**Kick-off: tracked bomb disposal robot**

Police bomb teams keep asking us for a tracked robot with an arm and gripper that two officers can lift out of a van and send to a suspect package. Each team orders one or two, with its own radios and cameras, so we build to order: about 40 robots a year.

What it must do:
- Weigh no more than 35 kg with batteries. One person must be able to drag it out by its front with a 400 N pull.
- Turn on stair landings and pass between parked cars. The base, arm aside and anything that folds folded, may be 850 mm long and 600 mm wide.
- Climb ordinary stairs (180 mm rise, 280 mm going) unloaded, and ramps of 20 degrees with its load.
- Drive at 1.5 m/s on the flat.
- Lift 5 kg at 1.2 m from the arm's shoulder, and open its gripper to 150 mm.
- Never drop a load or let the arm fall when power fails.
- Show the operator the way ahead, the way back and the gripper. It also needs a zoom view from at least 450 mm above the ground, all round, whatever the arm is doing.
- Stop by itself when the radio link is lost, within 1 m on level ground. The stop function follows IEC 60204-1.
- Run for two hours on its own 24 V supply.
- Work outdoors from -10 to 50 °C, and be hosed down afterwards (IP65).

Cables must not hang outside where they can snag on a package or a door handle.

We are a precision machine shop with two fitters. We can't make casting dies or press tools, and can look after two small moulds at most. The fitters must be able to take any joint apart with hand tools and put it together again, because robots come back damaged.

## Design

**1. What the tasks ask of the machine**

- *Stairs:* nosings lie √(180² + 280²) = 333 mm apart. To bear on two at all times, the robot needs 666 mm of track.
- *Arm:* 5 kg in the fingers hangs 1.29 m from the shoulder when the arm is straight. That is 5 × 9.81 × 1.29 = 63 N m. The arm's own 7 kg adds about 41 (estimate), so 104 N m in all.
- *Drive:* at about 40 kg on a 33 degree stair, the tracks pull 40 × 9.81 × sin 33° = 214 N.

**2. Long on stairs, short on landings**

A fixed track with 708 mm between axles would suit the stairs. With its wheels it is 708 + 2 × 87 = 882 mm long, over the limit before anything else is added. So the main tracks have 450 mm between axles, and two tracked flippers reach 258 mm further forward. Together they give 708 mm, and the flippers fold back.

The flippers also hold the robot up when the arm reaches out. Lowered, they move the front support 256 mm forward, which could gain 45 × 9.81 × 0.256 = 113 N m against tipping. About 100 of that can be used before the flippers' clutch slips. The load itself asks 61 N m about the front axle.

Separate flipper drives would add a second 1.45 kg gearmotor. One 20 mm shaft of stainless 420 joins both flippers instead. If one flipper takes the full 100 N m, twisting alone gives 64 MPa in the plain shaft. Bending and the keyways' notches have yet to be added.

**3. Tracks that stay on**

- The front wheels turn freely on the flipper shaft, so the rear wheels drive. Each has a 250 W gearmotor with brake, rated 9 N m and 24 N m at peak. Stairs ask 214 × 0.0796 / 2 = 8.5 N m a side.
- A wheel has 25 teeth of 20 mm. At 1,300 deg/s the track runs at 1.8 m/s.
- The track is a bought timing belt with aramid cords. The wheel's grooves end short of its outer edge, and the slide rails have a lip on the inside, so the track can't walk either way.
- The flipper pulley has 50 teeth of 10 mm, so both belts run equally fast.
- Each rear axle's carrier slides 3 mm either way for tension.

**4. A flipper that lands hard**

To lift the front with 5 kg carried low, the tips push with about 441 × 350 / 708 = 218 N. That is 56 N m at the shaft, with the centre of mass estimated 100 mm behind the front axle. The gearmotor's 30 N m through 42:18 teeth gives 65 N m after losses.

A fall on the flippers could break teeth or keys, so the large gear sits in a slip clutch. Six spring stacks of 710 N on two linings slip at 6 × 710 × 2 × 0.37 × 0.032 = 101 N m.

**5. A hull that keeps shafts in line**

Welding would pull the bearing seats out of line, and we have no casting dies. The hull is milled 6061 plate, dowelled and screwed: 12 mm walls pocketed to 3 mm, and a ribbed floor. It is 244 mm wide. The batteries lie outside it, inside the track loops, which leaves the hull for drives and boards. The price is that folded flippers cover the battery doors.

**6. An arm that folds past itself**

Links in one plane would meet when folded. Ours lie side by side: upper arm 61 mm right of the middle, forearm 5 mm left, wrist 63 mm left.

An arm motor is 125 mm long. Set across a joint, it would stick far out of a drum 30 to 37 mm long. So the motors lie in the tubes and drive hollow strain wave reducers through 2:1 bevel gears.

| Joint | Asked | Rated |
|---|---|---|
| Shoulder | 104 N m | 120 N m (0.1 × 2240 × 0.55 = 123) |
| Elbow | about 49 N m | 51 N m |
| Wrist | 19 N m from the load | 51 N m |
| Turret, at most, on a 20 degree side slope | 104 × sin 20° = 36 N m | 40 N m |

The wrist shares the elbow's reducer, bearing and nuts. Crossed-roller bearings carry the tilting loads. The upper tube, 60 × 2 mm, sees about 28 MPa across its row of screw holes, and about 84 at a hole's edge, of 240 at yield. Screws pinch the tubes between collar and plug. Nothing there is bonded, so drums, motors and boards come off the tubes with hand tools.

**7. A grip that needs no power**

An M6 screw moves a nut with a rack on each side, which swings both fingers on parallel links. The lead angle is 3.4 degrees, so the screw holds by itself. The fingers open from 0 to 170 mm. Turret, shoulder, elbow and wrist pitch have power-off brakes.

**8. Seeing past the arm**

A main camera on the arm would lose its view whenever the arm worked. It stands on a tail mast instead, 515 mm up, with endless pan, and its weight helps balance the arm. Fixed cameras look ahead, back and along the gripper.

**9. Power, cables and stopping**

- Two packs of 25.2 V and 7.8 Ah hold 393 Wh: 197 W on average for two hours.
- A 4.5 mm harness runs through the turret's slip ring, the hollow joints and the tubes. No cable shows outside the arm.
- The controller has to keep to 1.5 m/s, and its watchdog to act after 0.2 s without the link; neither setting is in the model yet. The drives then ramp down from that speed in 0.75 s. A timer then cuts the drive power and the brakes fall in: a category 1 stop.

**Making, at 40 a year**

- Hull plates, drums, knuckles: milled 6061; finger links and fingers in 7075. The lid and battery doors are laser-cut, and the arm tubes sawn from drawn tube.
- Hubs, carriers, rings, nuts: turned, the most loaded hubs in 7075.
- Gears: 42CrMo4, turned and hobbed.
- Main wheels: PA6, 160 a year of one finely spoked shape, so they get one mould. The rubber finger pads get the other.
- Flipper pulleys, idlers and board carriers: laser-sintered PA12, without tooling.
- Rails and tip wheels: machined acetal, which the belts slide or run on.
- Bought: motors, reducers, bearings, belts, seals, cameras, radios, packs.

**Assembly and service**

1. Fit bearings and rear axles to the walls. Pass the flipper shaft with its clutch into the left wall, add its gearmotor, and close the right wall over the shaft.
2. Add cross beam, floor with electronics, nose and tail.
3. Screw on battery boxes and skids. Hang each track, then slide its wheels in from outside, since the cords don't stretch.
4. Add the flippers, with each belt laid between the two halves of its rails and wheels.
5. Fit the nose deck with its turret, then the lid.
6. Wire the arm drives in the open, slide them into the tubes and close the drums.
7. Add wrist, gripper, mast and head.

To tension a track, take off the lid, slacken four carrier screws and turn the jack screw at the tail.

**Check against the brief**

- *35 kg:* missed. The pieces add up to about 40 kg (estimate). At least 5 kg must come out of the whole robot, bought drives included; the load chart and the ramp's 24 degrees then need new sums, since a lighter base tips sooner.
- *400 N pull:* met by calculation. The handle's bar sees 52 MPa and its posts 25, of 240 at yield. Even at a friction of 1, 40 kg slide at 392 N.
- *850 × 600 mm:* met. About 710 × 512 with the camera ahead, and under 740 long at any pan.
- *Stairs:* length suffices, 708 mm for 666, and so does the peak torque; to be tested. Drag in the tracks will take the motors above their rating for the length of a flight, so their heating has to be worked out first.
- *20 degree ramp with 5 kg:* to be tested. The estimate is 24 degrees, and only with the load low and within 0.47 m of the turret. Held further out, it could pitch the robot over a crest. So the controller has to lock the tracks until a load is low and within that 0.47 m, and keep it there on slopes. Nose down at 20 degrees, brakes that fall in at 0.5 m/s could still tip the robot: the stop can lift its centre of mass by up to 0.5² / (2 × 9.81) = 0.013 m. With that centre 0.246 m from the front wheels' foot, 0.246 × (1 − cos 4°) = 0.0006 m is enough. So on slopes the controller must also keep the flippers lowered ahead. The model still lacks this rule and the lock. The centre then lies 0.421 m from their tips' foot, and tipping takes 0.421 × (1 − cos 38°) = 0.089 m.
- *1.5 m/s:* met without a load. The motors allow 1.8, but the controller must keep to 1.5, so that the robot stops in time. With 5 kg the controller keeps to 0.5 m/s or less, so that the robot can't tip on the flat. For the buyer: is that fast enough?
- *5 kg at 1.2 m:* not shown yet, and possible only within 60 degrees of ahead, on level ground with flippers down. The load's middle reaches at least 1.26 m, even with the fingers wide open. Further round, the narrow base allows 3 kg at full reach, so the controller keeps to a load chart. The buyer must say whether that will do, or the base must grow wider. The elbow has only 2 N m to spare, on an estimate: the masses beyond it have to be worked out.
- *150 mm opening:* met, 170.
- *Holding without power:* met for the braked joints: 0.15 × 2240 = 336 N m for the shoulder's 104, 0.15 × 1392 = 209 for the elbow's 49 and the wrist's 19, 0.1 × 1376 = 138 for the turret's 36. Met for the grip, as greased bronze slips only at about 6 degrees, but not if the wrist rolls, which turns the hand round the screw. Missed for wrist roll, which has only its gearing's friction. It needs a power-off brake too, and a longer wrist to house it. Which brake, and how long a wrist, has to be worked out: each 10 mm takes 5 × 9.81 × 0.01 = 0.5 N m or more of the elbow's spare 2.
- *Views:* height met, 515 mm, with endless pan. The view past the arm is missed in part: a raised arm hides a strip of what lies ahead, or to the side when the turret is turned. For the buyer: may the nose camera, lower and without zoom, cover the strip ahead, and may the operator move the arm to see the rest?
- *Stop within 1 m:* 1.5 × 0.2 + 1.5 × 0.75 / 2 = 0.86 m, with the 0.2 s that the watchdog takes to notice the loss; to be tested, as is the category 1 stop. From 1.8 m/s the same ramp of 2 m/s² would take 1.8 × 0.9 / 2 = 0.81 m, and leave the watchdog only 0.19 / 1.8 = 0.1 s.
- *Two hours:* to be tested.
- *-10 to 50 °C:* to be tested, above all the joint boards and the braking resistor.
- *IP65:* to be tested.
- *Hidden cables:* met on hull, arm and mast.
- *Joints apart with hand tools:* missed inside the joints. The arm's links, motors and boards come off with hand tools, but bearings, input gears and two pulleys are pressed on, and need a press and some heat. Their fits must stay tight, or the arm's bearing seats would come loose in frost and heat; so each piece needs a hold for a screw puller, and a drawbolt and hot-air gun to refit it by hand. This has to be tried on every joint.
- *40 a year, two moulds:* moulds met, with two. The 40 aren't shown until the hours of milling and fitting are worked out.

**Too heavy to lift, and a wrist that can roll without power**

The model below still weighs about 40 kg, and has neither the brake for wrist roll nor the pressed pieces' holds for a puller. All three hold up its release, and so do the controller's missing settings, the open sums, and the buyer's answers on camera, load chart and loaded speed.

design.py (build123d, millimetres) builds the pieces and their assembly, and ends with product, the parts list, where each made piece names the folder of its shop programs. Its other words: bodies: what moves as one, the first standing still; joins: how the copies of a body hold; joints: a tree, each at 0 in the pose drawn; stops: copies that meet at the end of a range; loops: pins that close a linkage; couples: gears, screws, belts and cables; rolls: how it runs on the floor; cables: drawn only; order: each copy with the way it comes from, and how far; show: about six seconds of the product at work; along: threaded on before the wire is fixed; yearly: how many are made in a year; spec: the ratings, loads, sizes and flows of such a product; drives: what moves each axis; tools: tool points with their payload. Part 1 of 6:

FILE: design.py
"""Portable tracked bomb disposal robot: two tracks, two flippers, a five-axis arm with a parallel gripper, and a pan-tilt camera on a mast.

The nose points to -y and the robot's left side to +x. Hull plates have their origin on the floor under the front axle;
round pieces stand on their own z axis; links have z along the link and x along the joint.
"""

import math
from collections import defaultdict
from contextlib import contextmanager
from functools import cache
from types import SimpleNamespace as Sizes

from build123d import *


# ---------------------------------------------------------------- pose
FLIPPER_UP, SHOULDER_LEAN, ELBOW_BEND, WRIST_BEND = 36.5, 19.3, 92.7, 21
HAND_ROLL, LINK_SPREAD, CAMERA_UP = -12, 15, 10

# ---------------------------------------------------------------- hull
AXLE_Z, WHEELBASE = 87, 450
HULL_X, WALL, PLATE, SKIN = 122, 12, 10, 3
INNER_X, SEAM_X = HULL_X - WALL, HULL_X - WALL / 2
NOSE_Y, TAIL_Y = -57, 520
FLOOR_Z, SILL_Z, CHIN_Z, RIM_Z = 28, 36, 66, 126
CHIN_Y, CHIN_WALL = -29, 6
CHIN_FOOT_Y, CHIN_FOOT_Z, CHIN_SCREW_Y, CHIN_RELIEF = -17.5, 43, -23, 0.25
FLOOR_SKIN, FLOOR_RIB, FLOOR_RIBS_X, FLOOR_RIBS_Y = 2, 5, 41, (26, 82, 152, 235, 310, 384, 446)
HULL_PIN, HULL_PIN_IN, HULL_PIN_OUT = 4, 6, 4  # dowels between the plates: diameter, length in the wall and out of it
GASKET, SQUEEZE, STOP_D = 1.5, 0.5, 7
LID_Z = RIM_Z + GASKET - SQUEEZE
LEDGE_Y, LEDGE_Z, CREST_Y, DECK_Z, DECK_END = -45, 131, 25, 165, 170
HUMP_X, HUMP_Y, HUMP_BLEND, NOSE_EYE_Z = 50, -50, 4, 146
REAR_DECK = 2
BEAM_W, BEAM_H = 24, 12
RIBS_Y, RIB = (124, 264, 335), 10
HANDLE_X, HANDLE_TOP, HANDLE_FOOT, HANDLE_Y, HANDLE_BAR = 71, 97, 72, -97, 12
BRACKET_Z, BRACKET_TOP, BRACKET_Y = 104, 130, 546
ANTENNA_X, ANTENNA_Y, ANTENNA_LEAN, ANTENNA_BEAD, ANTENNAS = 110, 533, 14.5, 5, ((275, 3), (105, 7))
BOX_Y, BOX_Z, BOX_L, BOX_H, BOX_DEEP, DOOR = 194, 107, 192, 94, 62, 2
BOX_LEAD_Z, SOCKET_D, PLUG_D, PAD_AT, FOAM = 88, 16, 12, 68, 6
SKID_Z, SKID_L, SKID_W, SKID_H, SKID_WALL, SKID_SCREW_Z = 40, 250, 60, 40, 2, 53
SLIDE_X, SLIDE_L, SLIDE_W, SLIDE_T = 156, 190, 50, 5.5
LIP_X, LIP_W, LIP_H = 129.5, 6, 10
SKI_L, SKI_RISE, SKI_ANGLE = 310, 10, 30  # the lower rail, whose ends turn up over the beam's
PANEL_Z = 62
PANEL = {"Main switch": (-62, 16), "Charging socket": (-34, 12), "Tether socket": (34, 12), "Vent": (62, 12)}  # x and thread
# Units on the floor: middle, then length between the ears, width and height
TRACK_DRIVES, FLIPPER_DRIVE, DRIVE_SIZE = ((27, 330), (-27, 330)), (58, 140), (70, 46, 24)
CONTROLLER_AT, CONTROLLER_SIZE = (0, 440), (76, 90, 22)
RADIOS, RADIO_SIZE = ((-88, 235), (88, 235)), (60, 36, 20)
CONTACTOR_AT, CONTACTOR_SIZE = (0, 166), (32, 30, 32)
SHUNT_AT, SHUNT_SIZE = (96, 146), (60, 24, 20)
POWER_AT, POWER_SIZE, POWER_HOLES = (0, 235), (120, 84), (110, 74)
JOINT_BOARD, JOINT_HOLES, TURRET_BOARD_AT, PCB = (92, 32), (84, 24), (-66, 136), 1.6
BOARD_SPACER = 6
EAR, HARNESS, BUSH_D, BEND = 5, 4.5, 8, 3.05  # a bend's radius in cable diameters
POWER_PLUGS = {"left pack": (47, -17), "right pack": (-47, -17), "to contactor": (-4, -33), "from contactor": (11, -33), "flipper": (38, -34), "coil": (-20, -34), "arm": (-38, -33),
               "left track": (40, 34), "right track": (-40, 34), "shunt": (52, 7), "head": (18, 33), "controller": (-10.5, 33), "switch": (-50, 14), "charger": (-50, 0)}
JOINT_PLUGS = {"motor": -18, "near bus": 22, "far bus": 33}

# ---------------------------------------------------------------- tracks and flippers
T5 = Sizes(pitch=5, high=1.2, root=2.65, tip=1.8, cord=0.43)  # ISO 17396 tooth forms; cord: pitch line above the pulley
T10 = Sizes(pitch=10, high=2.5, root=5.3, tip=3.5, cord=0.93)
T20 = Sizes(pitch=20, high=5, root=10.15, tip=6.5, cord=1.43)
WHEEL_TEETH, TRACK_TEETH, TRACK_CLEATS = 25, 70, 35
WHEEL_X, WHEEL_W, TRACK_W, TRACK_BACK = 131, 65, 67, 4.3
SPOKES, SPOKE, DRAFT = 24, 2.4, 0.6
GATE_FLAT = 0.6  # how far a main wheel's gate is sunk under its rim, so that the stub clears the track
HUB_D, HUB_CIRCLE, HUB_FLANGE, HUB_X, PAD_R, PAD_X = 38, 52, 64, 175, 34, 189
SHAFT_D, SHAFT_X, STUB_D, SPACER_D, SHORT_SPACER, SEAL_LAND = 20, 248, 16, 23.5, 7, 24
WALL_BEARING_X, SHAFT_COVER_D, SHAFT_COVER_T, SHAFT_COVER_CIRCLE = 115, 58, 7.5, 48
SLEEVE_D, SLEEVE_BORE = 7, 5.3  # steel sleeves round M5 screws
FRONT_BEARINGS_X, REAR_BEARINGS_X, SHOULDER_X = (131, 201), (114, 147), 167
CARRIER_D, CARRIER_CIRCLE, TAKE_UP, END_PLAY = 48, 64, 3, 0.25
CARRIER_FLANGE, CARRIER_FLATS, CARRIER_SLOT = 94, 77, 7
CARRIER_SEAL = Sizes(long=66, high=60, corner=10, cord=2, wide=2.7, deep=1.5)  # an O-ring's middle line and its groove
FLIPPER_L, FLIPPER_X, FLIPPER_W, FRAME_T, GAP = 258, 228, 54, 6, 8
PULLEY_TEETH = WHEEL_TEETH * T20.pitch // T10.pitch  # a flipper's belt runs as fast as the track beside it
BELT_TEETH, BELT_CLEATS, BELT_BACK, TIP_D = 93, 24, 2.2, 95
RAIL_AT, RAIL_L, RAIL_W, RAIL_WEB, RAIL_H, RAIL_BOLTS, RAIL_BOLT_IN = 138, 128, 30, 9, 20, 95, 20
CROSS_BAR, FRAME_CIRCLE, FRAME_PILOT, TIP_CIRCLE, TIP_PILOT, TIP_HUB_D = 168, 45, 32, 50, 32, 15
FLIPPER_GEARS = Sizes(module=2, wheel=42, pinion=18, wide=16, x=88, drop=26, backlash=0.15)
MOUNT_X, MOUNT_T, MOUNT_LEGS, MOUNT_PINS = 76, 7, ((33, 17), (33, -17), (10, 35)), ((33, -7), (20, 29.5))
DOWEL_D, DOWEL_IN = 6, 7.5
GLAND = Sizes(deep=1.2, wide=2.15)  # the room of an O-ring of 1.5 cord
# The flippers' slip clutch lies in a well in each face of its gear: 6 x 710 N on two linings at 32 mm radius slip at about 100 N m
CLUTCH = Sizes(d=73, well=4.5, play=0.2, lining=72, barrel=56, nose=30, long=40, plate=4.3, circle=46, screws=6)
LINING, WASHER = 1, 1
# Under each of its screws, disc springs DIN 2093 A 14 in series: each one's height free and at 710 N. The stack is pressed in by 2.6, so the clutch
# still holds 90 N m after 0.3 of wear, and the drive's rated 65 N m after 0.9
STACK = Sizes(count=13, d=14, bore=7.2, thick=0.8, free=1.1, high=0.9)
TILT_SPRING = Sizes(thick=0.5, free=1, high=0.7)  # a disc spring 15 x 5.2, free and at 250 N
TILT_CLUTCH = Sizes(d=20, journal=8.96, bore=9.2, flats=7.5, flats_long=2.3, play=0.25, plate=2)  # two flats of the journal key its pressure plate

# ---------------------------------------------------------------- arm
TURRET_Y, SHOULDER_Z = 54, 240
UPPER_X, FORE_X, WRIST_X = -61, 5, 63
UPPER_L, FORE_L, UPPER_D, FORE_D, TUBE_WALL = 562, 347, 60, 50, 2
# What is taken off a tube's ends, inside and out, to true them; their play in collar and on plug, and round the screws; the O-ring's depth in the collar
SKIM, SOCKET_PLAY, SCREW_PLAY, TUBE_SEAL_IN = 0.2, 0.04, 0.1, 2.6
RING_D, RING_Z, CLAMP_T, RING_CIRCLE, RING_PILOT, TURRET_SEAT_Z = 106, 173.5, 5, 92, 82, 144
HEEL = Sizes(d=102, high=1, relief=0.2)  # the rim on which the turret's clamp stands, and the air under the clamp inside it
PLATE_D, PLATE_Z, FOOT_Z, FOOT_CIRCLE, PEDESTAL_X, PEDESTAL_D = 78, 186, 191, 67, 21, 54
TURRET_BELT, TILT_BELT, SMALL_TEETH, LARGE_TEETH = 45, 55, 12, 24  # T5 teeth
TURRET_BELT_Z, TURRET_BELT_W, TILT_BELT_W, BELT_TAKE_UP = 129, 10, 6, 2
TURRET_POSTS, MOTOR_PLATE, BRIDGE_X = ((32, 104), (-32, 104), (32, 138), (-32, 138)), 4, 47.5
# Strain wave sets of the high-torque series. Circular spline: outside, thickness, and its screws (circle, places, thread). Flexspline: outside, length, and its screws
# (circle, count, thread). Then the bore and outside of the crossed-roller bearing that stands round each, and the flexspline's boss with its two dowels and their circle
SIZE_25 = Sizes(d=85, spline=10, circle=75, places=[22.5 * k for k in range(1, 16)], screw=4, flex=62, long=34, out=30, count=8, thread=6, roller=(70, 86),
                boss=40, dowel=4, dowels=33)
SIZE_20 = Sizes(d=70, spline=7.5, circle=62, places=[22.5 * k for k in range(16)], screw=3, flex=50, long=29, out=24, count=6, thread=5, roller=(60, 76),
                boss=32, dowel=4, dowels=25)
SIZE_17 = Sizes(d=60, spline=6.5, circle=54, places=(30, 60, 90, 120, 150, 210, 240, 270, 300, 330), screw=3, flex=42, long=26.5, out=19, count=6, thread=5, roller=(50, 66),
                boss=27.2, dowel=3, dowels=21)
REDUCERS = {25: SIZE_25, 20: SIZE_20, 17: SIZE_17}
UNIT_X, UNIT_BORE, GUARD_D, INPUT_D, INPUT_L, OUTPUT_THREAD, FLEX_ROOM = 12, 7, 9, 14, 7, 8, 1.5
ROLLER_W, RING_WALL, SKIRT, RING_LEDGE, CUP_LIP, SEAL_STOP = 8, 2.5, 2, 3, 1.5, 1
# A flexspline's boss, the seat that alone centres it (H6/h6), its dowels' depth in it, and their room in the pieces that they clock
BOSS = Sizes(high=3.5, seat=2.5, play=0.02, dowel_in=6, dowel_room=0.1)
ROLLER_TIGHT = Sizes(shaft=0.03, bore=0.04)  # aluminium seats lose up to 0.025 at -10 C and 0.031 at 50 C
# Ring nuts with a fine thread clamp both rings of a crossed-roller bearing. The outer one holds a lip seal, which runs on the inner one
RING_NUT = Sizes(long=5.5, short=4, pitch=0.75, slots=6, slot=4, slot_deep=1.2)
RELIEF = Sizes(wide=1.3, under=1, shaft=0.55, bore=0.1)  # their threads' relief: how far it lies under the bearing, and its depth
BEVEL = Sizes(module=1, pinion=15, wheel=30, face=4.6, backlash=0.12)
DRUM_COVER, PLUG_WEB, CAP_BORE, CAP_SCREW_IN = 3, 4, 43, 6.3
LARGE_PLUG = Sizes(tube=UPPER_D, long=28, screws=16, bore=42, screw=12)
SMALL_PLUG = Sizes(tube=FORE_D, long=22, screws=12.5, bore=33, screw=10)
# Drums: outside, far face, bore and its throat at the reducer; the collar, where it starts and where it flares, the floor of its socket, its screws and their thread; the motor's
# place beside the tube's axis, and the harness's way past it; the cover's screw circle; the output cup's floor and pilot
SHOULDER = Sizes(d=91, back=-26, bore=76, throat=64, collar=67, under=46.3, flare=43.5, socket=50, screws=(0, 90, 270), thread=5, offset=-9, way=(-15, -19.3), circle=82.5, floor=7,
                 pilot=46, size=25, plug=LARGE_PLUG, motor="shoulder")
ELBOW = Sizes(d=66, back=-14, bore=47, throat=47, collar=65, under=36, flare=30, socket=39, screws=(0, 90, 180, 270), thread=4, offset=0, way=(-8.6, 18.4), circle=57, floor=4,
              pilot=49, size=17, plug=LARGE_PLUG, motor="arm")
WRIST = Sizes(**vars(ELBOW) | {"collar": 55, "flare": 37, "plug": SMALL_PLUG})
KNUCKLE_D, KNUCKLE_SOCKET, KNUCKLE_FLARE, WRIST_CAP_X, KNUCKLE_FLOOR, PEDESTAL_FLOOR = 56, 28, 33.5, 14, 5, 6
LINK_SCREWS_X, LINK_SCREWS_Z = SHOULDER.offset / 2, (84, 98)  # in a board's carrier
HARNESS_PLUG = (15, 30)

# ---------------------------------------------------------------- wrist and gripper; z runs from the wrist's axis to the finger tips
SLEEVE = ((22, -27), (33, -15), (33, 30), (15, 60), (-15, 60), (-33, 30), (-33, -15), (-22, -27))
SLEEVE_FROM, SLEEVE_TO, SLEEVE_WALL, SLEEVE_SCREWS_Z = 38, 138, 2.5, (43.5, 129)
GEARCASE_Z, GEARCASE_END, WRIST_EYE, WRIST_EYE_Z = 122, 180, 43, 177
ROLL_GEARS = Sizes(module=1, wheel=36, pinion=17, wide=7, z=128, backlash=0.1)
ROLL_BUSH = Sizes(bore=8, d=10, long=6, play=0.04, tight=0.03)  # ISO 3547; it bears the free end of the roll's pinion
ROLL_BEARINGS_Z, GEARCASE_SCREWS = (138, 168), ((24, 6), (-24, 6), (16, 39), (-16, 39))
PALM_Z, PALM_END, PALM_T, FORK_T, FORK_SCREW = 186, 240, 32, 42, (12.5, 191.5)
OUTER_PIN, INNER_PIN, LINK_L, LINK_W, LINK_H, PIN_D, LINK_PLAY = (42, 200), (28, 215), 115, 10, 20, 5, 0.15
SECTOR = Sizes(module=1, teeth=44, wide=10, backlash=0.15, dowel=14)
GRIP_SCREW = Sizes(d=6, collar=13, collar_z=176, journal=4, nut_teeth=7, nut_wide=20, nut_corner=5.2)
BLADE = ((0, -3), (0, 20), (18, 50), (0, 81), (0, 113))  # the gripping face from root to tip
BLADE_IN, BLADE_T, PAD_T, BLADE_SLOT = 17, 5, 1.5, (56, 92, 13)
GRIP_RANGE = (-20.4, 25)

# ---------------------------------------------------------------- mast and head
MAST_Y, MAST_D, MAST_FOOT_D, MAST_CIRCLE, MAST_FLANGE, MAST_SEAM, MAST_SPIGOT = 560, 50, 76, 64, 6, 284, 22
COLLAR_D, COLLAR_BORE, COLLAR_FROM, COLLAR_TO, COLLAR_SCREW_Z, COLLAR_PLUG_Z = 72, 64, 319, 388, 327, 358
PAN_MOTOR_Z, PAN_RING_Z, PAN_BEARINGS_Z, PAN_LEAD, PAN_FLANGE, PAN_CIRCLE = 316, 333, (361, 376), 8.7, 48, 38
PAN_RING_BORE, PAN_LAND = 12.7, 28
YOKE_Z, YOKE_FLOOR, TILT_Z, YOKE_X, YOKE_GAP, YOKE_Y, YOKE_WEB, COVER_T = 389, 447, 515, 61, 40, 34, 51.5, 3
TILT_RANGE = (-45, 90)
TILT_STOP = Sizes(radius=22, pin=3, pin_in=6.5, tip=3, high=3)  # a lug on the lead trunnion between two dowels
SHELL_D, SHELL_X, SHELL_FRONT, SHELL_BACK, LENS_D, TRUNNION_X, TRUNNION_CIRCLE = 86, 39, 52, -48, 46, 37, 17

# ---------------------------------------------------------------- bought gearmotors: steps of the case (d, length), pilot, face screws, shaft
FLIPPER_MOTOR = Sizes(case=((52, 62), (50, 72), (44, 30)), pilot=(32, 3), circle=42, thread=5, screws=4, shaft=12, long=29)
TURRET_MOTOR = Sizes(case=((42, 28), (43, 30), (36, 22)), pilot=(22, 2), circle=32, thread=3, screws=4, shaft=6, long=22)
SHOULDER_MOTOR = Sizes(case=((32, 27), (35, 68), (32, 30)), pilot=(18, 19), circle=26, thread=3, screws=4, shaft=6, long=32)
ARM_MOTOR = Sizes(case=((32, 27), (31, 68), (32, 30)), pilot=(18, 8), circle=26, thread=3, screws=4, shaft=6, long=21)
SMALL_MOTOR = Sizes(case=((22, 30), (21.5, 28), (22, 14)), pilot=(10, 1.5), circle=17, thread=2.5, screws=2, shaft=6, long=14)
GEARMOTORS = {"flipper": FLIPPER_MOTOR, "turret": TURRET_MOTOR, "shoulder": SHOULDER_MOTOR, "arm": ARM_MOTOR, "small": SMALL_MOTOR}
TANG, TANG_L, FLAT, TAIL_CIRCLE, MOTOR_THREAD = 4, 9, 0.5, 20, 7
TRACK_BOX, TRACK_BOX_L, TRACK_GRIP, TRACK_MOTOR_L, JACK_X = 60, 54, 47, 165, 82
PACK, BULLET_L, ZOOM_X, PANEL_THREAD = (170, 86, 55), 32, 25, 19

# ---------------------------------------------------------------- standard parts
PITCH = {2: 0.4, 2.5: 0.45, 3: 0.5, 4: 0.7, 5: 0.8, 6: 1, 12: 1, 16: 1}
CLEAR = {2.5: 2.9, 3: 3.4, 4: 4.5, 5: 5.5, 6: 6.6}  # ISO 273 medium
CAP_HEAD = {2.5: 4.5, 3: 5.5, 4: 7, 5: 8.5, 6: 10}
KEY_FLATS = {2.5: 2, 3: 2.5, 4: 3, 5: 4, 6: 5}
SMALL_KEY_FLATS = {2.5: 1.5, 3: 2, 4: 2.5, 5: 3, 6: 4}
BEARINGS = {"6000": (10, 26, 8), "6004": (20, 42, 12), "6804": (20, 32, 7), "6805": (25, 37, 7), "6904": (20, 37, 9)}
RACES, SEAL_W = {"6000": 15.1, "6004": 27, "6804": 23.8, "6805": 28.8, "6904": 25.6}, 4
KEYS = {4: (2.5, 1.8), 5: (3, 2.3), 6: (3.5, 2.8)}  # DIN 6885: depth in the shaft and in the hub
LEAD, SLIP, TIGHT = 0.5, 0.06, 0.01  # lead-in chamfer; play of a located spigot; interference of a bearing's seat (M7)


def sin(degrees):
    return math.sin(math.radians(degrees))


def cos(degrees):
    return math.cos(math.radians(degrees))


def bearing_seat(size):
    return BEARINGS[size][1] - TIGHT, BEARINGS[size][2]


def pitch_radius(form, teeth):
    return form.pitch * teeth / (2 * math.pi)


def belt_centres(form, teeth):
    """Centre distance of the small and the large pulley under a belt of so many teeth."""
    big, small = pitch_radius(form, LARGE_TEETH), pitch_radius(form, SMALL_TEETH)
    free = form.pitch * teeth - math.pi * (big + small)
    return round((free + math.sqrt(free**2 - 8 * (big - small) ** 2)) / 4, 1)


WHEEL_R = pitch_radius(T20, WHEEL_TEETH) - T20.cord
PULLEY_R = pitch_radius(T10, PULLEY_TEETH) - T10.cord
IDLER_R = PULLEY_R - T10.high
RUN_SLANT = math.degrees(math.asin((IDLER_R - TIP_D / 2) / FLIPPER_L))
HALF_W = (FLIPPER_W - GAP) / 2
PINION_X, PINION_Z = FLIPPER_GEARS.x - 1, AXLE_Z - FLIPPER_GEARS.drop
PINION_KEY_Z = (MOUNT_T + FLIPPER_MOTOR.long) / 2
PINION_Y = math.sqrt((FLIPPER_GEARS.module * (FLIPPER_GEARS.wheel + FLIPPER_GEARS.pinion) / 2) ** 2 - FLIPPER_GEARS.drop**2)
TURRET_MOTOR_Y = TURRET_Y + belt_centres(T5, TURRET_BELT)
TILT_MOTOR_Z = TILT_Z - belt_centres(T5, TILT_BELT)
ROLL_MOTOR_Y = ROLL_GEARS.module * (ROLL_GEARS.wheel + ROLL_GEARS.pinion) / 2
RACK_PITCH, SECTOR_R = math.pi * SECTOR.module, SECTOR.module * SECTOR.teeth / 2
NUT_TRAVEL = math.radians(SECTOR_R)  # for each degree of the links
ARM_MOTOR_L = sum(long for _, long in ARM_MOTOR.case)
X, Y, Z = Vector(1, 0, 0), Vector(0, 1, 0), Vector(0, 0, 1)
FLIP, CUT, KEEP = Rot(180, 0, 0), Mode.SUBTRACT, Mode.INTERSECT
ZX = Plane(origin=(0, 0, 0), x_dir=(1, 0, 0), z_dir=(0, -1, 0))  # sketches in x and z; offsets run to -y


# ================================================================ sketches and features
def R(radius):
    """Marks a corner of an outline as rounded; a plain third figure is a chamfer."""
    return -radius


def outline(*corners):
    """The flat face through corners (x, y), (x, y, chamfer) or (x, y, R(radius))."""
    points, edges, ends = [Vector(c[0], c[1]) for c in corners], [], []
    for k, (corner, p) in enumerate(zip(corners, points)):
        size = corner[2] if len(corner) > 2 else 0
        a, b = (points[k - 1] - p).normalized(), (points[(k + 1) % len(points)] - p).normalized()
        half = a.get_angle(b) / 2
        back = size if size >= 0 else -size * cos(half) / sin(half)
        ends.append((p + a * back, p + b * back))
        if size > 0:
            edges.append(Edge.make_line(*ends[-1]))
        elif size < 0:
            edges.append(Edge.make_three_point_arc(ends[-1][0], p - (a + b).normalized() * size * (1 / sin(half) - 1), ends[-1][1]))
    edges += [Edge.make_line(a[1], b[0]) for a, b in zip(ends, ends[1:] + ends[:1]) if (a[1] - b[0]).length > 1e-6]
    face = Face(Wire.combine(edges)[0])
    return face if face.normal_at().Z > 0 else -face


def panel(x0, x1, y0, y1, radius=0):
    return outline(*((x, y, R(radius)) for x, y in ((x0, y0), (x1, y0), (x1, y1), (x0, y1))))


def oblong(long, wide, x=0, y=0):
    return panel(x - long / 2, x + long / 2, y - wide / 2, y + wide / 2, wide / 2)


def disc(d, x=0, y=0):
    return Pos(x, y) * Face(Wire.make_circle(d / 2))


def mirrored(*corners):
    """The corners of one half and their images across x = 0."""
    return [*corners, *((-c[0], *c[1:]) for c in reversed(corners))]


def wrap(r1, r2, apart):
    """The face that a taut band encloses round two circles on the x axis."""
    lean = math.degrees(math.asin((r1 - r2) / apart))
    a, b = Vector(r1 * sin(lean), r1 * cos(lean)), Vector(apart + r2 * sin(lean), r2 * cos(lean))
    c, d = Vector(b.X, -b.Y), Vector(a.X, -a.Y)
    return Face(Wire([Edge.make_line(d, c), Edge.make_three_point_arc(c, (apart + r2, 0), b), Edge.make_line(b, a), Edge.make_three_point_arc(a, (-r1, 0), d)]))


def raise_up(faces, start, end, plane=Plane.XY, mode=Mode.ADD):
    """Extrudes sketch faces from start to end along the plane's normal."""
    faces = [plane.offset(min(start, end)) * f for f in (faces if isinstance(faces, list) else [faces])]
    extrude(faces, abs(end - start), dir=plane.z_dir, mode=mode)


def drafted(faces, start, end, angle, mode=Mode.ADD):
    """Extrudes sketch faces from start to end along z, narrowing by an angle."""
    add([Solid.extrude_taper(Pos(0, 0, start) * face, Z * (end - start), angle) for face in faces], mode=mode)


def turn(*corners, mode=Mode.ADD):
    """Revolves an outline of (radius, z) about z."""
    revolve(Plane.XZ * outline(*corners), Axis.Z, mode=mode)


def spun(*corners):
    return Solid.revolve(Plane.XZ * outline(*corners), 360, Axis.Z)


def drill(tool, places):
    """Cuts a hole at each place; a place's z points out of the material."""
    add([place * tool for place in places], mode=CUT)


def tapped(d, deep):
    """A blind thread, with the tap drill two pitches deeper."""
    core, end = (d - PITCH[d]) / 2, -deep - 2 * PITCH[d]
    return spun((0, 0), (d / 2, 0), (d / 2, -deep), (core, -deep), (core, end), (0, end - 0.6 * core))


def reamed(d, deep):
    """A blind dowel hole, with its pilot drilled deeper."""
    core, end = d / 2 - 0.09, -deep - 1.6
    return spun((0, 0), (d / 2, 0), (d / 2, -deep), (core, -deep), (core, end), (0, end - 0.36 * core))


def hole(d, deep, above=0):
    return spun((0, above), (d / 2, above), (d / 2, -deep), (0, -deep))


def seat(d, deep):
    """A bore with a lead-in."""
    return spun((0, 0), (d / 2 + LEAD, 0), (d / 2, -LEAD), (d / 2, -deep), (0, -deep))


def countersunk(d, deep, above=0):
    """For ISO 10642 heads, 2.24 d across."""
    return spun((0, above), (1.12 * d + above, above), (CLEAR[d] / 2, CLEAR[d] / 2 - 1.12 * d), (CLEAR[d] / 2, -deep), (0, -deep))


def counterbored(d, deep, above):
    r = CAP_HEAD[d] / 2 + 0.25
    return spun((0, above), (r, above), (r, 0), (CLEAR[d] / 2, 0), (CLEAR[d] / 2, -deep), (0, -deep))


def facing(at, way, across=None):
    return Plane(at, x_dir=across, z_dir=way).location


def circle_of(d, count, z=0, start=0):
    return circle_at(d, [start + 360 * k / count for k in range(count)], z)


def circle_at(d, angles, z=0):
    return [Rot(0, 0, angle) * Pos(d / 2, 0, z) for angle in angles]


def radial(d, z, angles=(0, 90, 180, 270)):
    return [Rot(0, 0, angle) * facing((d / 2, 0, z), X) for angle in angles]


def sunk(places, deep):
    return [place * Pos(0, 0, -deep) for place in places]


def flipped(places):
    return [place * FLIP for place in places]


def within(frame, places):
    return [frame * place for place in places]


def shaft_keyway(d, key, long, z):
    """A DIN 6885 keyway on the +x side of a shaft, about z."""
    raise_up(Rot(0, 0, 90) * oblong(long, key, z), d / 2 - KEYS[key][0], d / 2 + 1, Plane.YZ, CUT)


def hub_keyway(d, key, start, end):
    raise_up(panel(0, d / 2 + KEYS[key][1], -key / 2, key / 2), start, end, mode=CUT)


def gland(r, floor, z):
    """The corners of an O-ring's groove about z, from the radius r to its floor."""
    return [(r, z - GLAND.wide / 2), (floor, z - GLAND.wide / 2), (floor, z + GLAND.wide / 2), (r, z + GLAND.wide / 2)]


def double_d(d, flats):
    """A round with two flats, which lie across y."""
    half = math.sqrt(d**2 - flats**2) / 2
    a, b, c, e = ((sx * half, sy * flats / 2) for sx, sy in ((1, -1), (1, 1), (-1, 1), (-1, -1)))
    return Face(Wire([Edge.make_three_point_arc(a, (d / 2, 0), b), Edge.make_line(b, c), Edge.make_three_point_arc(c, (-d / 2, 0), e), Edge.make_line(e, a)]))


def flank(module, teeth, backlash):
    """One side of a 20 degree involute tooth from root to tip: (radius, angle from the tooth's middle in degrees)."""
    r, tip, root = module * teeth / 2, module * (teeth / 2 + 1), module * (teeth / 2 - 1.25)
    base = r * cos(20)
    roll = lambda at: math.degrees(math.tan(a := math.acos(min(base / at, 1))) - a)
    half = math.degrees((math.pi * module - 2 * backlash) / (4 * r)) + roll(r)
    low = max(base, root)
    return [(root, half)] * (base > root) + [(at := low + (tip - low) * (k / 4) ** 1.4, half - roll(at)) for k in range(5)]


def tooth_gaps(module, teeth, backlash, which=None):
    """The faces between the teeth of a spur gear; the first gap lies on +x."""
    side = [Vector(r * cos(180 / teeth - a), r * sin(180 / teeth - a)) for r, a in flank(module, teeth, backlash)]
    other = [Vector(p.X, -p.Y) for p in side]
    beyond = [side[-1], side[-1] + X * module / 2, other[-1] + X * module / 2, other[-1]]
    foot = side[-5::-1] if len(side) > 5 else side[:1]
    edges = [Edge.make_spline(side[-5:]), Edge.make_spline(other[-5:])]
    for run in (beyond, foot + [Vector(p.X, -p.Y) for p in reversed(foot)]):
        edges += [Edge.make_line(a, b) for a, b in zip(run, run[1:])]
    gap = Face(Wire.combine(edges)[0])
    return [Rot(0, 0, 360 * k / teeth) * gap for k in which or range(teeth)]


def pulley_grooves(form, teeth):
    """The grooves of a timing pulley; the first lies on +x."""
    r, play = pitch_radius(form, teeth) - form.cord, 0.04 * form.pitch
    slope = (form.root - form.tip) / 2 / form.high
    floor, half = r - form.high - 0.2, form.tip / 2 + play
    mouth = half + slope * (r + 1 - floor)
    return [Rot(0, 0, 360 * k / teeth) * outline((floor, -half), (r + 1, -mouth), (r + 1, mouth), (floor, half)) for k in range(teeth)]


def along_belt(r1, r2, apart, count, phase=0):
    """Places at even steps on the pitch line round two circles, x pointing outward; the first lies phase past the far side of the first circle."""
    lean = math.degrees(math.asin((r1 - r2) / apart))
    arc1, run, arc2 = math.radians(90 + lean) * r1, apart * cos(lean), math.radians(90 - lean) * r2
    half, places = arc1 + run + arc2, []
    for k in range(count):
        s = (phase + 2 * half * k / count + half) % (2 * half) - half
        side, s = math.copysign(1, s), abs(s)
        if s <= arc1:
            places.append(Rot(0, 0, side * (180 - math.degrees(s / r1))) * Pos(r1, 0))
        elif s <= arc1 + run:
            places.append(Rot(0, 0, side * (90 - lean)) * Pos(r1, -side * (s - arc1)))
        else:
            places.append(Pos(apart, 0) * Rot(0, 0, side * math.degrees((half - s) / r2)) * Pos(r2, 0))
    return places


def belt_tooth(form):
    land, tip = -form.cord, -form.cord - form.high
    return outline((land + 0.3, -form.root / 2), (land + 0.3, form.root / 2), (land, form.root / 2), (tip, form.tip / 2), (tip, -form.tip / 2), (land, -form.root / 2))


def band(r1, r2, apart, inner, outer):
    """A belt's band between two offsets from its pitch line."""
    return Face(wrap(r1 + outer, r2 + outer, apart).outer_wire(), [wrap(r1 + inner, r2 + inner, apart).outer_wire()])


def face_screws(motor, z=0):
    return circle_of(motor.circle, motor.screws, z, 45 if motor.screws == 4 else 90)


def motor_holes(frame, motor, thick):
    """Pilot bore and countersinks in a plate that lies on a gearmotor's face."""
    drill(hole(motor.pilot[0] + 0.1, thick), [frame * Pos(0, 0, thick)])
    drill(countersunk(motor.thread, thick), within(frame, face_screws(motor, thick)))


# ================================================================ screw patterns of the hull
SIDES = (1, -1)
FLOOR_SCREWS = [facing((s * SEAM_X, y, FLOOR_Z), -Z) for s in SIDES for y in (-8, 76, RIBS_Y[0], DECK_END, *RIBS_Y[1:], 412, 490)]
FLOOR_SCREWS += [facing((x, y, FLOOR_Z), -Z) for x in (-84, 0, 84) for y in (CHIN_SCREW_Y, TAIL_Y - PLATE / 2)]
# Each dowel's place lies on a wall's edge, and points out of it
FLOOR_PINS = [facing((s * SEAM_X, y, SILL_Z), -Z) for s in SIDES for y in (34, 451)]
NOSE_PINS = [facing((s * SEAM_X, NOSE_Y + PLATE, AXLE_Z), -Y) for s in SIDES]
TAIL_PINS = [facing((s * SEAM_X, TAIL_Y - PLATE, 58.5), Y) for s in SIDES]
DECK_PINS = [Pos(s * SEAM_X, 10, RIM_Z) for s in SIDES]
HULL_PINS = FLOOR_PINS + NOSE_PINS + TAIL_PINS + DECK_PINS
NOSE_SCREWS = [facing((s * SEAM_X, NOSE_Y, z), -Y) for s in SIDES for z in (76, 98, 119)]
TAIL_SCREWS = [facing((s * SEAM_X, TAIL_Y, z), Y) for s in SIDES for z in (46, 71, 96)]
BEAM_SCREWS = [facing((s * HULL_X, DECK_END + dy, RIM_Z - BEAM_H / 2), X * s) for s in SIDES for dy in (-6, 6)]
LEDGE_SCREWS = [Pos(s * 82, NOSE_Y + PLATE / 2, LEDGE_Z) for s in SIDES]
DECK_SCREWS = [Pos(s * SEAM_X, y, DECK_Z - 7) for s in SIDES for y in (34, 80, RIBS_Y[0])] + [Pos(x, DECK_END - 6, DECK_Z - 7) for x in (-88, -30, 30, 88)]
LID_SCREWS = [Pos(s * SEAM_X, y, LID_Z + REAR_DECK) for s in SIDES for y in (*RIBS_Y[1:], 412, 490)]
LID_SCREWS += [Pos(x, y, LID_Z + REAR_DECK) for x in (-88, 0, 88) for y in (DECK_END + 6, TAIL_Y - PLATE / 2)]
HANDLE_SCREWS = [facing((s * (HANDLE_X - 7), NOSE_Y + PLATE, HANDLE_FOOT), Y) for s in SIDES]
BRACKET_SCREWS = [facing((s * x, TAIL_Y - PLATE, z), -Y) for s in SIDES for x, z in ((22, 109), (22, 120), (74, 114))]
JACK_SCREWS = [facing((s * JACK_X, TAIL_Y, AXLE_Z), Y) for s in SIDES]
RIM_SCREWS = LID_SCREWS + DECK_SCREWS + LEDGE_SCREWS
TAIL_LEADS = ((-98, 114), (0, 110), (98, 114))
TAIL_BUSHES = [facing((x, TAIL_Y, z), Y) for x, z in TAIL_LEADS]
BOX_SCREWS = [Pos(y - BOX_Y, z - BOX_Z, SKIN) for y in RIBS_Y[:2] for z in (72, 102)]
DOOR_SCREWS = [Pos(sx * (BOX_L / 2 - 5), sy * (BOX_H / 2 - 5), BOX_DEEP + DOOR) for sx in SIDES for sy in SIDES]
SLIDE_SCREWS = [Pos(sx * (SLIDE_L / 2 - 7), sy * 12, SLIDE_T - 1) for sx in SIDES for sy in SIDES]
BOX_RAIL, SKID_RAIL = facing((0, BOX_H / 2, SLIDE_X - HULL_X), Y, X), facing((0, -SKID_H / 2, SLIDE_X - HULL_X - SKID_W / 2), -Y, -X)
SKID_SCREWS_Y = (RIBS_Y[0], RIBS_Y[2])
SKID_Y = sum(SKID_SCREWS_Y) / 2
MOUNT_FRAME = facing((MOUNT_X, PINION_Y, PINION_Z), X, Y)
MOUNT_SCREWS = [Pos(x, y, 6) * FLIP for x, y in MOUNT_LEGS]
MOUNT_FOOT = Pos(0, 0, INNER_X - MOUNT_X)
MOUNT_DOWELS = [MOUNT_FOOT * Pos(x, y) * FLIP for x, y in MOUNT_PINS]
RING_SCREWS = within(Pos(0, TURRET_Y), circle_of(RING_CIRCLE, 8, RING_Z, 22.5))
BRIDGE_POSTS = [(s * BRIDGE_X, TURRET_Y) for s in SIDES]
POST_SCREWS, BRIDGE_SCREWS = ([facing((x, y, LID_Z - MOTOR_PLATE), -Z) for x, y in posts] for posts in (TURRET_POSTS, BRIDGE_POSTS))
SHAFT_COVER_SCREWS = circle_of(SHAFT_COVER_CIRCLE, 4, SHAFT_COVER_T, 45)
MAST_SCREWS = within(Pos(0, MAST_Y), circle_of(MAST_CIRCLE, 4, BRACKET_TOP + MAST_FLANGE, 45))
NOSE_EYE, TAIL_EYE = facing((0, HUMP_Y, NOSE_EYE_Z), -Y, Z), facing((0, TAIL_Y, PANEL_Z + 8), Y, Z)
BEZEL_D = 26


def on_side(side, y, z, x=0):
    """A frame on one side of the robot: z points outward, x to the nose."""
    return facing((side * x, y, z), X * side, -Y)


def box_frame(side):
    return facing((side * HULL_X, BOX_Y, BOX_Z), X * side, Y * side)


def unit_frame(at, turned=90):
    return Pos(*at, SILL_Z) * Rot(0, 0, turned)


def ears(size):
    return [Pos(s * (size[0] / 2 + EAR), 0, 2) for s in SIDES]


def corners(span, z):
    return [Pos(sx * span[0] / 2, sy * span[1] / 2, z) for sx in SIDES for sy in SIDES]


UNITS = [("Servo drive", unit_frame(at), DRIVE_SIZE) for at in (*TRACK_DRIVES, FLIPPER_DRIVE)]
UNITS += [("Controller", unit_frame(CONTROLLER_AT), CONTROLLER_SIZE), ("Contactor", unit_frame(CONTACTOR_AT, 0), CONTACTOR_SIZE)]
UNITS += [(name, unit_frame(at), RADIO_SIZE) for name, at in zip(("Control radio", "Video transmitter"), RADIOS)] + [("Shunt regulator", unit_frame(SHUNT_AT), SHUNT_SIZE)]
POWER_FRAME, TURRET_BOARD_FRAME = (frame * Pos(0, 0, BOARD_SPACER) for frame in (unit_frame(POWER_AT, 0), unit_frame(TURRET_BOARD_AT)))


def on_level(places, z):
    return [Pos(p.position.X, p.position.Y, z) for p in places]


def only(places, test):
    return [p for p in places if test(p.position)]


def chin_inside(relief=0):
    """Where the inner faces of the nose meet, and the foot on which its chin stands on the floor. A wall stands clear of that foot by the relief."""
    slope = (CHIN_Z - SILL_Z) / (CHIN_Y - NOSE_Y)
    foot = CHIN_Y + CHIN_WALL * math.hypot(1, 1 / slope)
    return ((NOSE_Y + PLATE, SILL_Z + (foot - NOSE_Y - PLATE) * slope, R(10)), (foot - (CHIN_FOOT_Z - SILL_Z) / slope, CHIN_FOOT_Z, R(3.2)),
            (CHIN_FOOT_Y + relief, CHIN_FOOT_Z, R(2.2)), (CHIN_FOOT_Y + relief, SILL_Z))


def pin_seats(pins):
    """Blind holes that slide onto the walls' dowels."""
    drill(reamed(HULL_PIN + 0.02, HULL_PIN_OUT + 0.5), flipped(pins))


def carrier_seal(out=0):
    """The outline so far outside the middle of an axle carrier's O-ring."""
    x, y = CARRIER_SEAL.long / 2 + out, CARRIER_SEAL.high / 2 + out
    return panel(-x, x, -y, y, CARRIER_SEAL.corner + out).outer_wire()


# ================================================================ hull
def side_wall(side):
    """A side wall with the seats of the flipper shaft, and the take-up slots of the rear axle inside their O-ring. The left one carries the flipper's drive."""
    outside, inside, front = side * HULL_X, side * INNER_X, on_side(side, 0, AXLE_Z, HULL_X)
    mine = lambda p: p.X * side > INNER_X and NOSE_Y + PLATE < p.Y < TAIL_Y - PLATE
    stations = [RIBS_Y[0], DECK_END, *RIBS_Y[1:], 412]
    half = lambda y: BEAM_W / 2 if y == DECK_END else RIB / 2
    with BuildPart() as wall:
        raise_up(outline((NOSE_Y + PLATE, RIM_Z), *chin_inside(CHIN_RELIEF), (TAIL_Y - PLATE, SILL_Z), (TAIL_Y - PLATE, RIM_Z)), inside, outside, Plane.YZ)
        bays = [panel(a + half(a), b - half(b), SILL_Z + 4, RIM_Z - 4, 8) for a, b in zip(stations, stations[1:])]
        bays += [panel(26, RIBS_Y[0] - RIB / 2, SILL_Z + 15, RIM_Z - 16, 8) if side < 0 else panel(96, RIBS_Y[0] - RIB / 2, SILL_Z + 4, RIM_Z - 4, 8)]
        raise_up(bays, inside, outside - side * SKIN, Plane.YZ, CUT)
        drill(seat(bearing_seat("6904")[0], HULL_X - WALL_BEARING_X), [front])
        drill(seat(28, WALL), [on_side(side, 0, AXLE_Z, INNER_X) * FLIP])
        drill(tapped(3, 6), within(front, sunk(SHAFT_COVER_SCREWS, SHAFT_COVER_T)))
        slots = [oblong(CARRIER_SLOT + 2 * TAKE_UP, CARRIER_SLOT, WHEELBASE + p.position.X, AXLE_Z + p.position.Y) for p in circle_of(CARRIER_CIRCLE, 4, start=45)]
        raise_up([oblong(CARRIER_D + 2 * TAKE_UP, CARRIER_D, WHEELBASE, AXLE_Z), *slots], inside, outside, Plane.YZ, CUT)
        groove = Face(carrier_seal(CARRIER_SEAL.wide / 2), [carrier_seal(-CARRIER_SEAL.wide / 2)])
        raise_up(Pos(WHEELBASE, AXLE_Z) * groove, outside - side * CARRIER_SEAL.deep, outside, Plane.YZ, CUT)
        drill(reamed(HULL_PIN - 0.02, HULL_PIN_IN), only(HULL_PINS, lambda p: p.X * side > 0))
        drill(tapped(4, 9.5), flipped(on_level(only(FLOOR_SCREWS, mine), SILL_Z)) + on_level(only(DECK_SCREWS, mine), RIM_Z))
        drill(tapped(4, 8.5), on_level(only(LID_SCREWS, mine), RIM_Z))
        drill(tapped(4, 11.5), sunk(only(NOSE_SCREWS + TAIL_SCREWS, lambda p: p.X * side > 0), PLATE))
        drill(countersunk(4, WALL), only(BEAM_SCREWS, mine))
        drill(tapped(4, 8.5), within(box_frame(side), sunk(BOX_SCREWS, SKIN)))
        drill(hole(4, WALL), [on_side(side, y, SKID_SCREW_Z, HULL_X) for y in SKID_SCREWS_Y])
        drill(hole(SOCKET_D, WALL), [on_side(side, BOX_Y, BOX_LEAD_Z, HULL_X)])
        if side > 0:
            drill(tapped(4, 8.5), within(MOUNT_FRAME, flipped(on_level(MOUNT_SCREWS, INNER_X - MOUNT_X))))
            drill(reamed(DOWEL_D - 0.02, DOWEL_IN), within(MOUNT_FRAME, MOUNT_DOWELS))
            drill(seat(*bearing_seat("6804")), [MOUNT_FRAME * MOUNT_FOOT * FLIP])
            drill(hole(28, BEARINGS["6804"][2] + 1), [MOUNT_FRAME * MOUNT_FOOT * FLIP])
    return wall.part


@cache
def make_left_wall():
    return side_wall(1)


@cache
def make_right_wall():
    return side_wall(-1)


@cache
def make_nose():
    """The front plate: two sunk panels either side of a rib, over a chin with two scoops."""
    chin = Vector(0, CHIN_Y - NOSE_Y, SILL_Z - CHIN_Z)
    chin_plane = Plane(Vector(0, NOSE_Y, CHIN_Z) + chin / 2, x_dir=X, z_dir=(0, chin.Z, -chin.Y))
    scoop = Solid.make_box(105, 30, 14, Plane((-52.5, -15, -2)))
    with BuildPart() as nose:
        raise_up(outline((NOSE_Y, RIM_Z), (NOSE_Y, CHIN_Z), (CHIN_Y, SILL_Z), *reversed(chin_inside()), (NOSE_Y + PLATE, RIM_Z)), -HULL_X, HULL_X, Plane.YZ)
        sunk_panel = ((5, 112, R(3.2)), (5, 80, R(3.2)), (88, 80, R(8)), (109, 102, R(4)), (109, 112, R(3.2)))
        raise_up([outline(*((s * x, z, r) for x, z, r in sunk_panel)) for s in SIDES], -NOSE_Y - 4, -NOSE_Y, ZX, CUT)
        drill(scoop.fillet(6, scoop.edges()), [chin_plane.location * Pos(s * 58, 0) for s in SIDES])
        drill(countersunk(4, PLATE), NOSE_SCREWS)
        drill(hole(CLEAR[5], PLATE), HANDLE_SCREWS)
        drill(tapped(4, 8.5), on_level(LEDGE_SCREWS, RIM_Z))
        drill(hole(4, CHIN_FOOT_Z - SILL_Z), on_level(only(FLOOR_SCREWS, lambda p: p.Y < CHIN_FOOT_Y), CHIN_FOOT_Z))
        pin_seats(NOSE_PINS)
    return nose.part


@cache
def make_handle():
    leg, low = HANDLE_X - 14, HANDLE_FOOT - 6
    with BuildPart() as handle:
        arch = mirrored((HANDLE_X, HANDLE_TOP, R(18)), (HANDLE_X, low - 4, R(6.5)), (leg, low - 4, R(6.5)), (leg, HANDLE_TOP - HANDLE_BAR, R(6)))
        raise_up(outline(*arch), -HANDLE_Y - HANDLE_BAR, -HANDLE_Y, ZX)
        fillet(handle.faces().sort_by(Axis.Y)[0].edges(), 4)
        raise_up([disc(12, p.position.X, HANDLE_FOOT) for p in HANDLE_SCREWS], -NOSE_Y, -HANDLE_Y - HANDLE_BAR, ZX)
        drill(tapped(5, 11.5), sunk(HANDLE_SCREWS, PLATE))
    return handle.part


@cache
def make_tail_plate():
    """The rear plate with the connector panel"""
    with BuildPart() as plate:
        raise_up(panel(-HULL_X, HULL_X, SILL_Z, RIM_Z), -TAIL_Y, PLATE - TAIL_Y, ZX)
        bays = [panel(*sorted((s * 30, s * 66)), 78, RIM_Z - 5, 6) for s in SIDES] + [panel(*sorted((s * 77, s * 108)), 51, 79, 6) for s in SIDES]
        raise_up(bays, SKIN - TAIL_Y, PLATE - TAIL_Y, ZX, CUT)
        drill(countersunk(4, PLATE), TAIL_SCREWS)
        drill(hole(CLEAR[4], PLATE), BRACKET_SCREWS)
        drill(hole(CLEAR[5], PLATE), JACK_SCREWS)
        drill(hole(BUSH_D, PLATE), TAIL_BUSHES)
        drill(seat(BEZEL_D, PLATE), [TAIL_EYE])
        for x, d in PANEL.values():
            drill(hole(d, PLATE), [facing((x, TAIL_Y, PANEL_Z), Y)])
        at_tail = lambda p: p.Y > TAIL_Y - PLATE
        drill(tapped(4, 9.5), flipped(on_level(only(FLOOR_SCREWS, at_tail), SILL_Z)))
        drill(tapped(4, 8.5), on_level(only(LID_SCREWS, at_tail), RIM_Z))
        pin_seats(TAIL_PINS)
    return plate.part

@cache
def make_floor():
    """The belly plate, with a grid of ribs and with bosses for the boards and units. No rib runs under the flipper's gearmotor"""
    posts = [p for _, frame, size in UNITS for p in within(frame, ears(size))] + within(POWER_FRAME, corners(POWER_HOLES, 0))
    small_posts, skin = within(TURRET_BOARD_FRAME, corners(JOINT_HOLES, 0)), FLOOR_Z + FLOOR_SKIN
    between = lambda start, ribs, end: list(zip([start] + [rib + FLOOR_RIB / 2 for rib in ribs], [rib - FLOOR_RIB / 2 for rib in ribs] + [end]))
    rows = between(CHIN_FOOT_Y + 2, FLOOR_RIBS_Y, TAIL_Y - PLATE)
    bays = [panel(*across, *row) for row in rows for across in between(-INNER_X, () if row[0] < PINION_Y < row[1] else (-FLOOR_RIBS_X, FLOOR_RIBS_X), INNER_X)]
    # The shunt regulator's whole base lies on a solid pad, which leads its heat into the floor's rim and the left wall
    pad_half = SHUNT_SIZE[0] / 2 + 2 * EAR
    pad = panel(SHUNT_AT[0] - SHUNT_SIZE[1] / 2, HULL_X, SHUNT_AT[1] - pad_half, SHUNT_AT[1] + pad_half)
    with BuildPart() as floor:
        raise_up(panel(-HULL_X, HULL_X, CHIN_Y, TAIL_Y), FLOOR_Z, SILL_Z)
        with BuildSketch(Plane.XY.offset(skin)) as pockets:
            add(bays)
            add(pad, mode=CUT)
            fillet(pockets.vertices(), 6)
        extrude(amount=SILL_Z - skin, mode=CUT)
        raise_up([disc(8, p.position.X, p.position.Y) for p in posts] + [disc(6, p.position.X, p.position.Y) for p in small_posts], skin, SILL_Z)
        drill(tapped(3, 5.2), on_level(posts, SILL_Z))
        drill(tapped(2.5, 5.2), on_level(small_posts, SILL_Z))
        drill(countersunk(4, SILL_Z - FLOOR_Z), FLOOR_SCREWS)
        # The front dowels place the walls; the rear ones lie in slots and only keep them parallel
        pin_seats(only(FLOOR_PINS, lambda p: p.Y < DECK_END))
        slots = [Pos(at.position.X, at.position.Y) * Rot(0, 0, 90) * oblong(HULL_PIN + 2, HULL_PIN + 0.02) for at in only(FLOOR_PINS, lambda p: p.Y > DECK_END)]
        raise_up(slots, SILL_Z - HULL_PIN_OUT - 0.5, SILL_Z, mode=CUT)
    return floor.part


@cache
def make_cross_beam():
    """Ties the walls together under the seam of the two decks"""
    with BuildPart() as beam:
        raise_up(panel(-INNER_X, INNER_X, DECK_END - BEAM_W / 2, DECK_END + BEAM_W / 2), RIM_Z - BEAM_H, RIM_Z)
        raise_up([panel(*sorted((s * 36, s * 82)), DECK_END - BEAM_W / 2 + SKIN, DECK_END + BEAM_W / 2 - SKIN, 6) for s in SIDES], RIM_Z - BEAM_H, RIM_Z - SKIN, mode=CUT)
        drill(hole(4, BEAM_H), on_level(only(DECK_SCREWS + LID_SCREWS, lambda p: abs(p.Y - DECK_END) < BEAM_W / 2), RIM_Z))
        drill(tapped(4, 9.5), sunk(BEAM_SCREWS, WALL))
    return beam.part


@cache
def make_nose_deck():
    """The raised front deck: a slope either side of the camera's hump, and the seat of the turret."""
    slope = Vector(0, CREST_Y - LEDGE_Y, DECK_Z - LEDGE_Z)
    across_slope = Plane((0, LEDGE_Y, LEDGE_Z), x_dir=X, z_dir=-slope)
    back = DECK_END - WALL
    with BuildPart() as deck:
        raise_up(panel(-HULL_X, HULL_X, LEDGE_Y, DECK_END), LEDGE_Z, DECK_Z)
        raise_up([panel(*sorted((s * HUMP_X, s * (HULL_X + 20))), 0, 60, 3.5) for s in SIDES], -slope.length - 12, 30, across_slope, CUT)  # root radius
        raise_up(outline(*mirrored((HUMP_X, LEDGE_Y + 10), (HUMP_X, HUMP_Y, R(5)))), LEDGE_Z, DECK_Z)
        fillet([e for e in deck.faces().sort_by(Axis.Z)[-1].edges() if e.center().Y < CREST_Y + 1], HUMP_BLEND)
        raise_up(panel(-HULL_X, HULL_X, NOSE_Y, DECK_END), LID_Z, LEDGE_Z)
        for front, ceiling in ((-37, 131), (-31, 134), (-25, 137), (-19, 140), (-12.5, 143), (-6, 146), (0, 149), (15, 155)):
            raise_up(panel(-INNER_X, INNER_X, front, back, 8), LID_Z, ceiling, mode=CUT)
        bays = [panel(*sorted((s * 54, s * INNER_X)), 30, back, 8) for s in SIDES] + [panel(-42, 42, HUMP_Y + 14, 4, 8)]
        bays += [panel(*sorted((s * 90, s * (HULL_X - 4))), a + 7, b - 7, 8) for s in SIDES for a, b in ((34, 80), (80, RIBS_Y[0]))]
        bays += [panel(-24, 24, 110, back, 8)] + [panel(a + 7, b - 7, back - 11, DECK_END - 4, 8) for a, b in ((-88, -30), (-30, 30), (30, 88))]
        raise_up(bays, LID_Z, DECK_Z - 3, mode=CUT)
        raise_up([disc(12, x, y) for x, y in (*TURRET_POSTS, *BRIDGE_POSTS)], LID_Z, 155)
        drill(seat(RING_PILOT, DECK_Z - LID_Z), [Pos(0, TURRET_Y, DECK_Z)])
        drill(hole(5, 17), on_level(RING_SCREWS, DECK_Z))
        drill(tapped(4, 9.5), sunk(POST_SCREWS + BRIDGE_SCREWS, MOTOR_PLATE))
        pin_seats(on_level(DECK_PINS, LID_Z))
        drill(counterbored(4, DECK_Z - LID_Z, 7), DECK_SCREWS)
        drill(hole(CLEAR[4], LEDGE_Z - LID_Z), LEDGE_SCREWS)
        drill(hole(BEZEL_D, 14), [NOSE_EYE])
    return deck.part


@cache
def make_rear_deck():
    """The lid of the electronics bay"""
    with BuildPart() as lid:
        with BuildSketch(Plane.XY.offset(LID_Z)):
            add(panel(-HULL_X, HULL_X, DECK_END + 0.5, TAIL_Y - 0.3, 2))
            with Locations(on_level(LID_SCREWS, 0)):
                Circle(CLEAR[4] / 2, mode=CUT)
        extrude(amount=REAR_DECK)
    return lid.part


@cache
def make_deck_gasket():
    """Closed-cell foam under both decks. A washer in each hole, bonded to the rim, stops the squeeze at a third, so the screws clamp metal to metal"""
    with BuildPart() as gasket:
        with BuildSketch(Plane.XY.offset(RIM_Z - SQUEEZE / 2)):
            add(panel(-HULL_X, HULL_X, NOSE_Y, TAIL_Y, 1))
            add([panel(-INNER_X, INNER_X, a, b, 3) for a, b in ((NOSE_Y + PLATE, DECK_END - BEAM_W / 2), (DECK_END + BEAM_W / 2, TAIL_Y - PLATE))], mode=CUT)
            with Locations(on_level(RIM_SCREWS, 0)):
                Circle(STOP_D / 2, mode=CUT)
            with Locations(on_level(DECK_PINS, 0)):
                Circle(HULL_PIN / 2, mode=CUT)
        extrude(amount=GASKET)
    return gasket.part
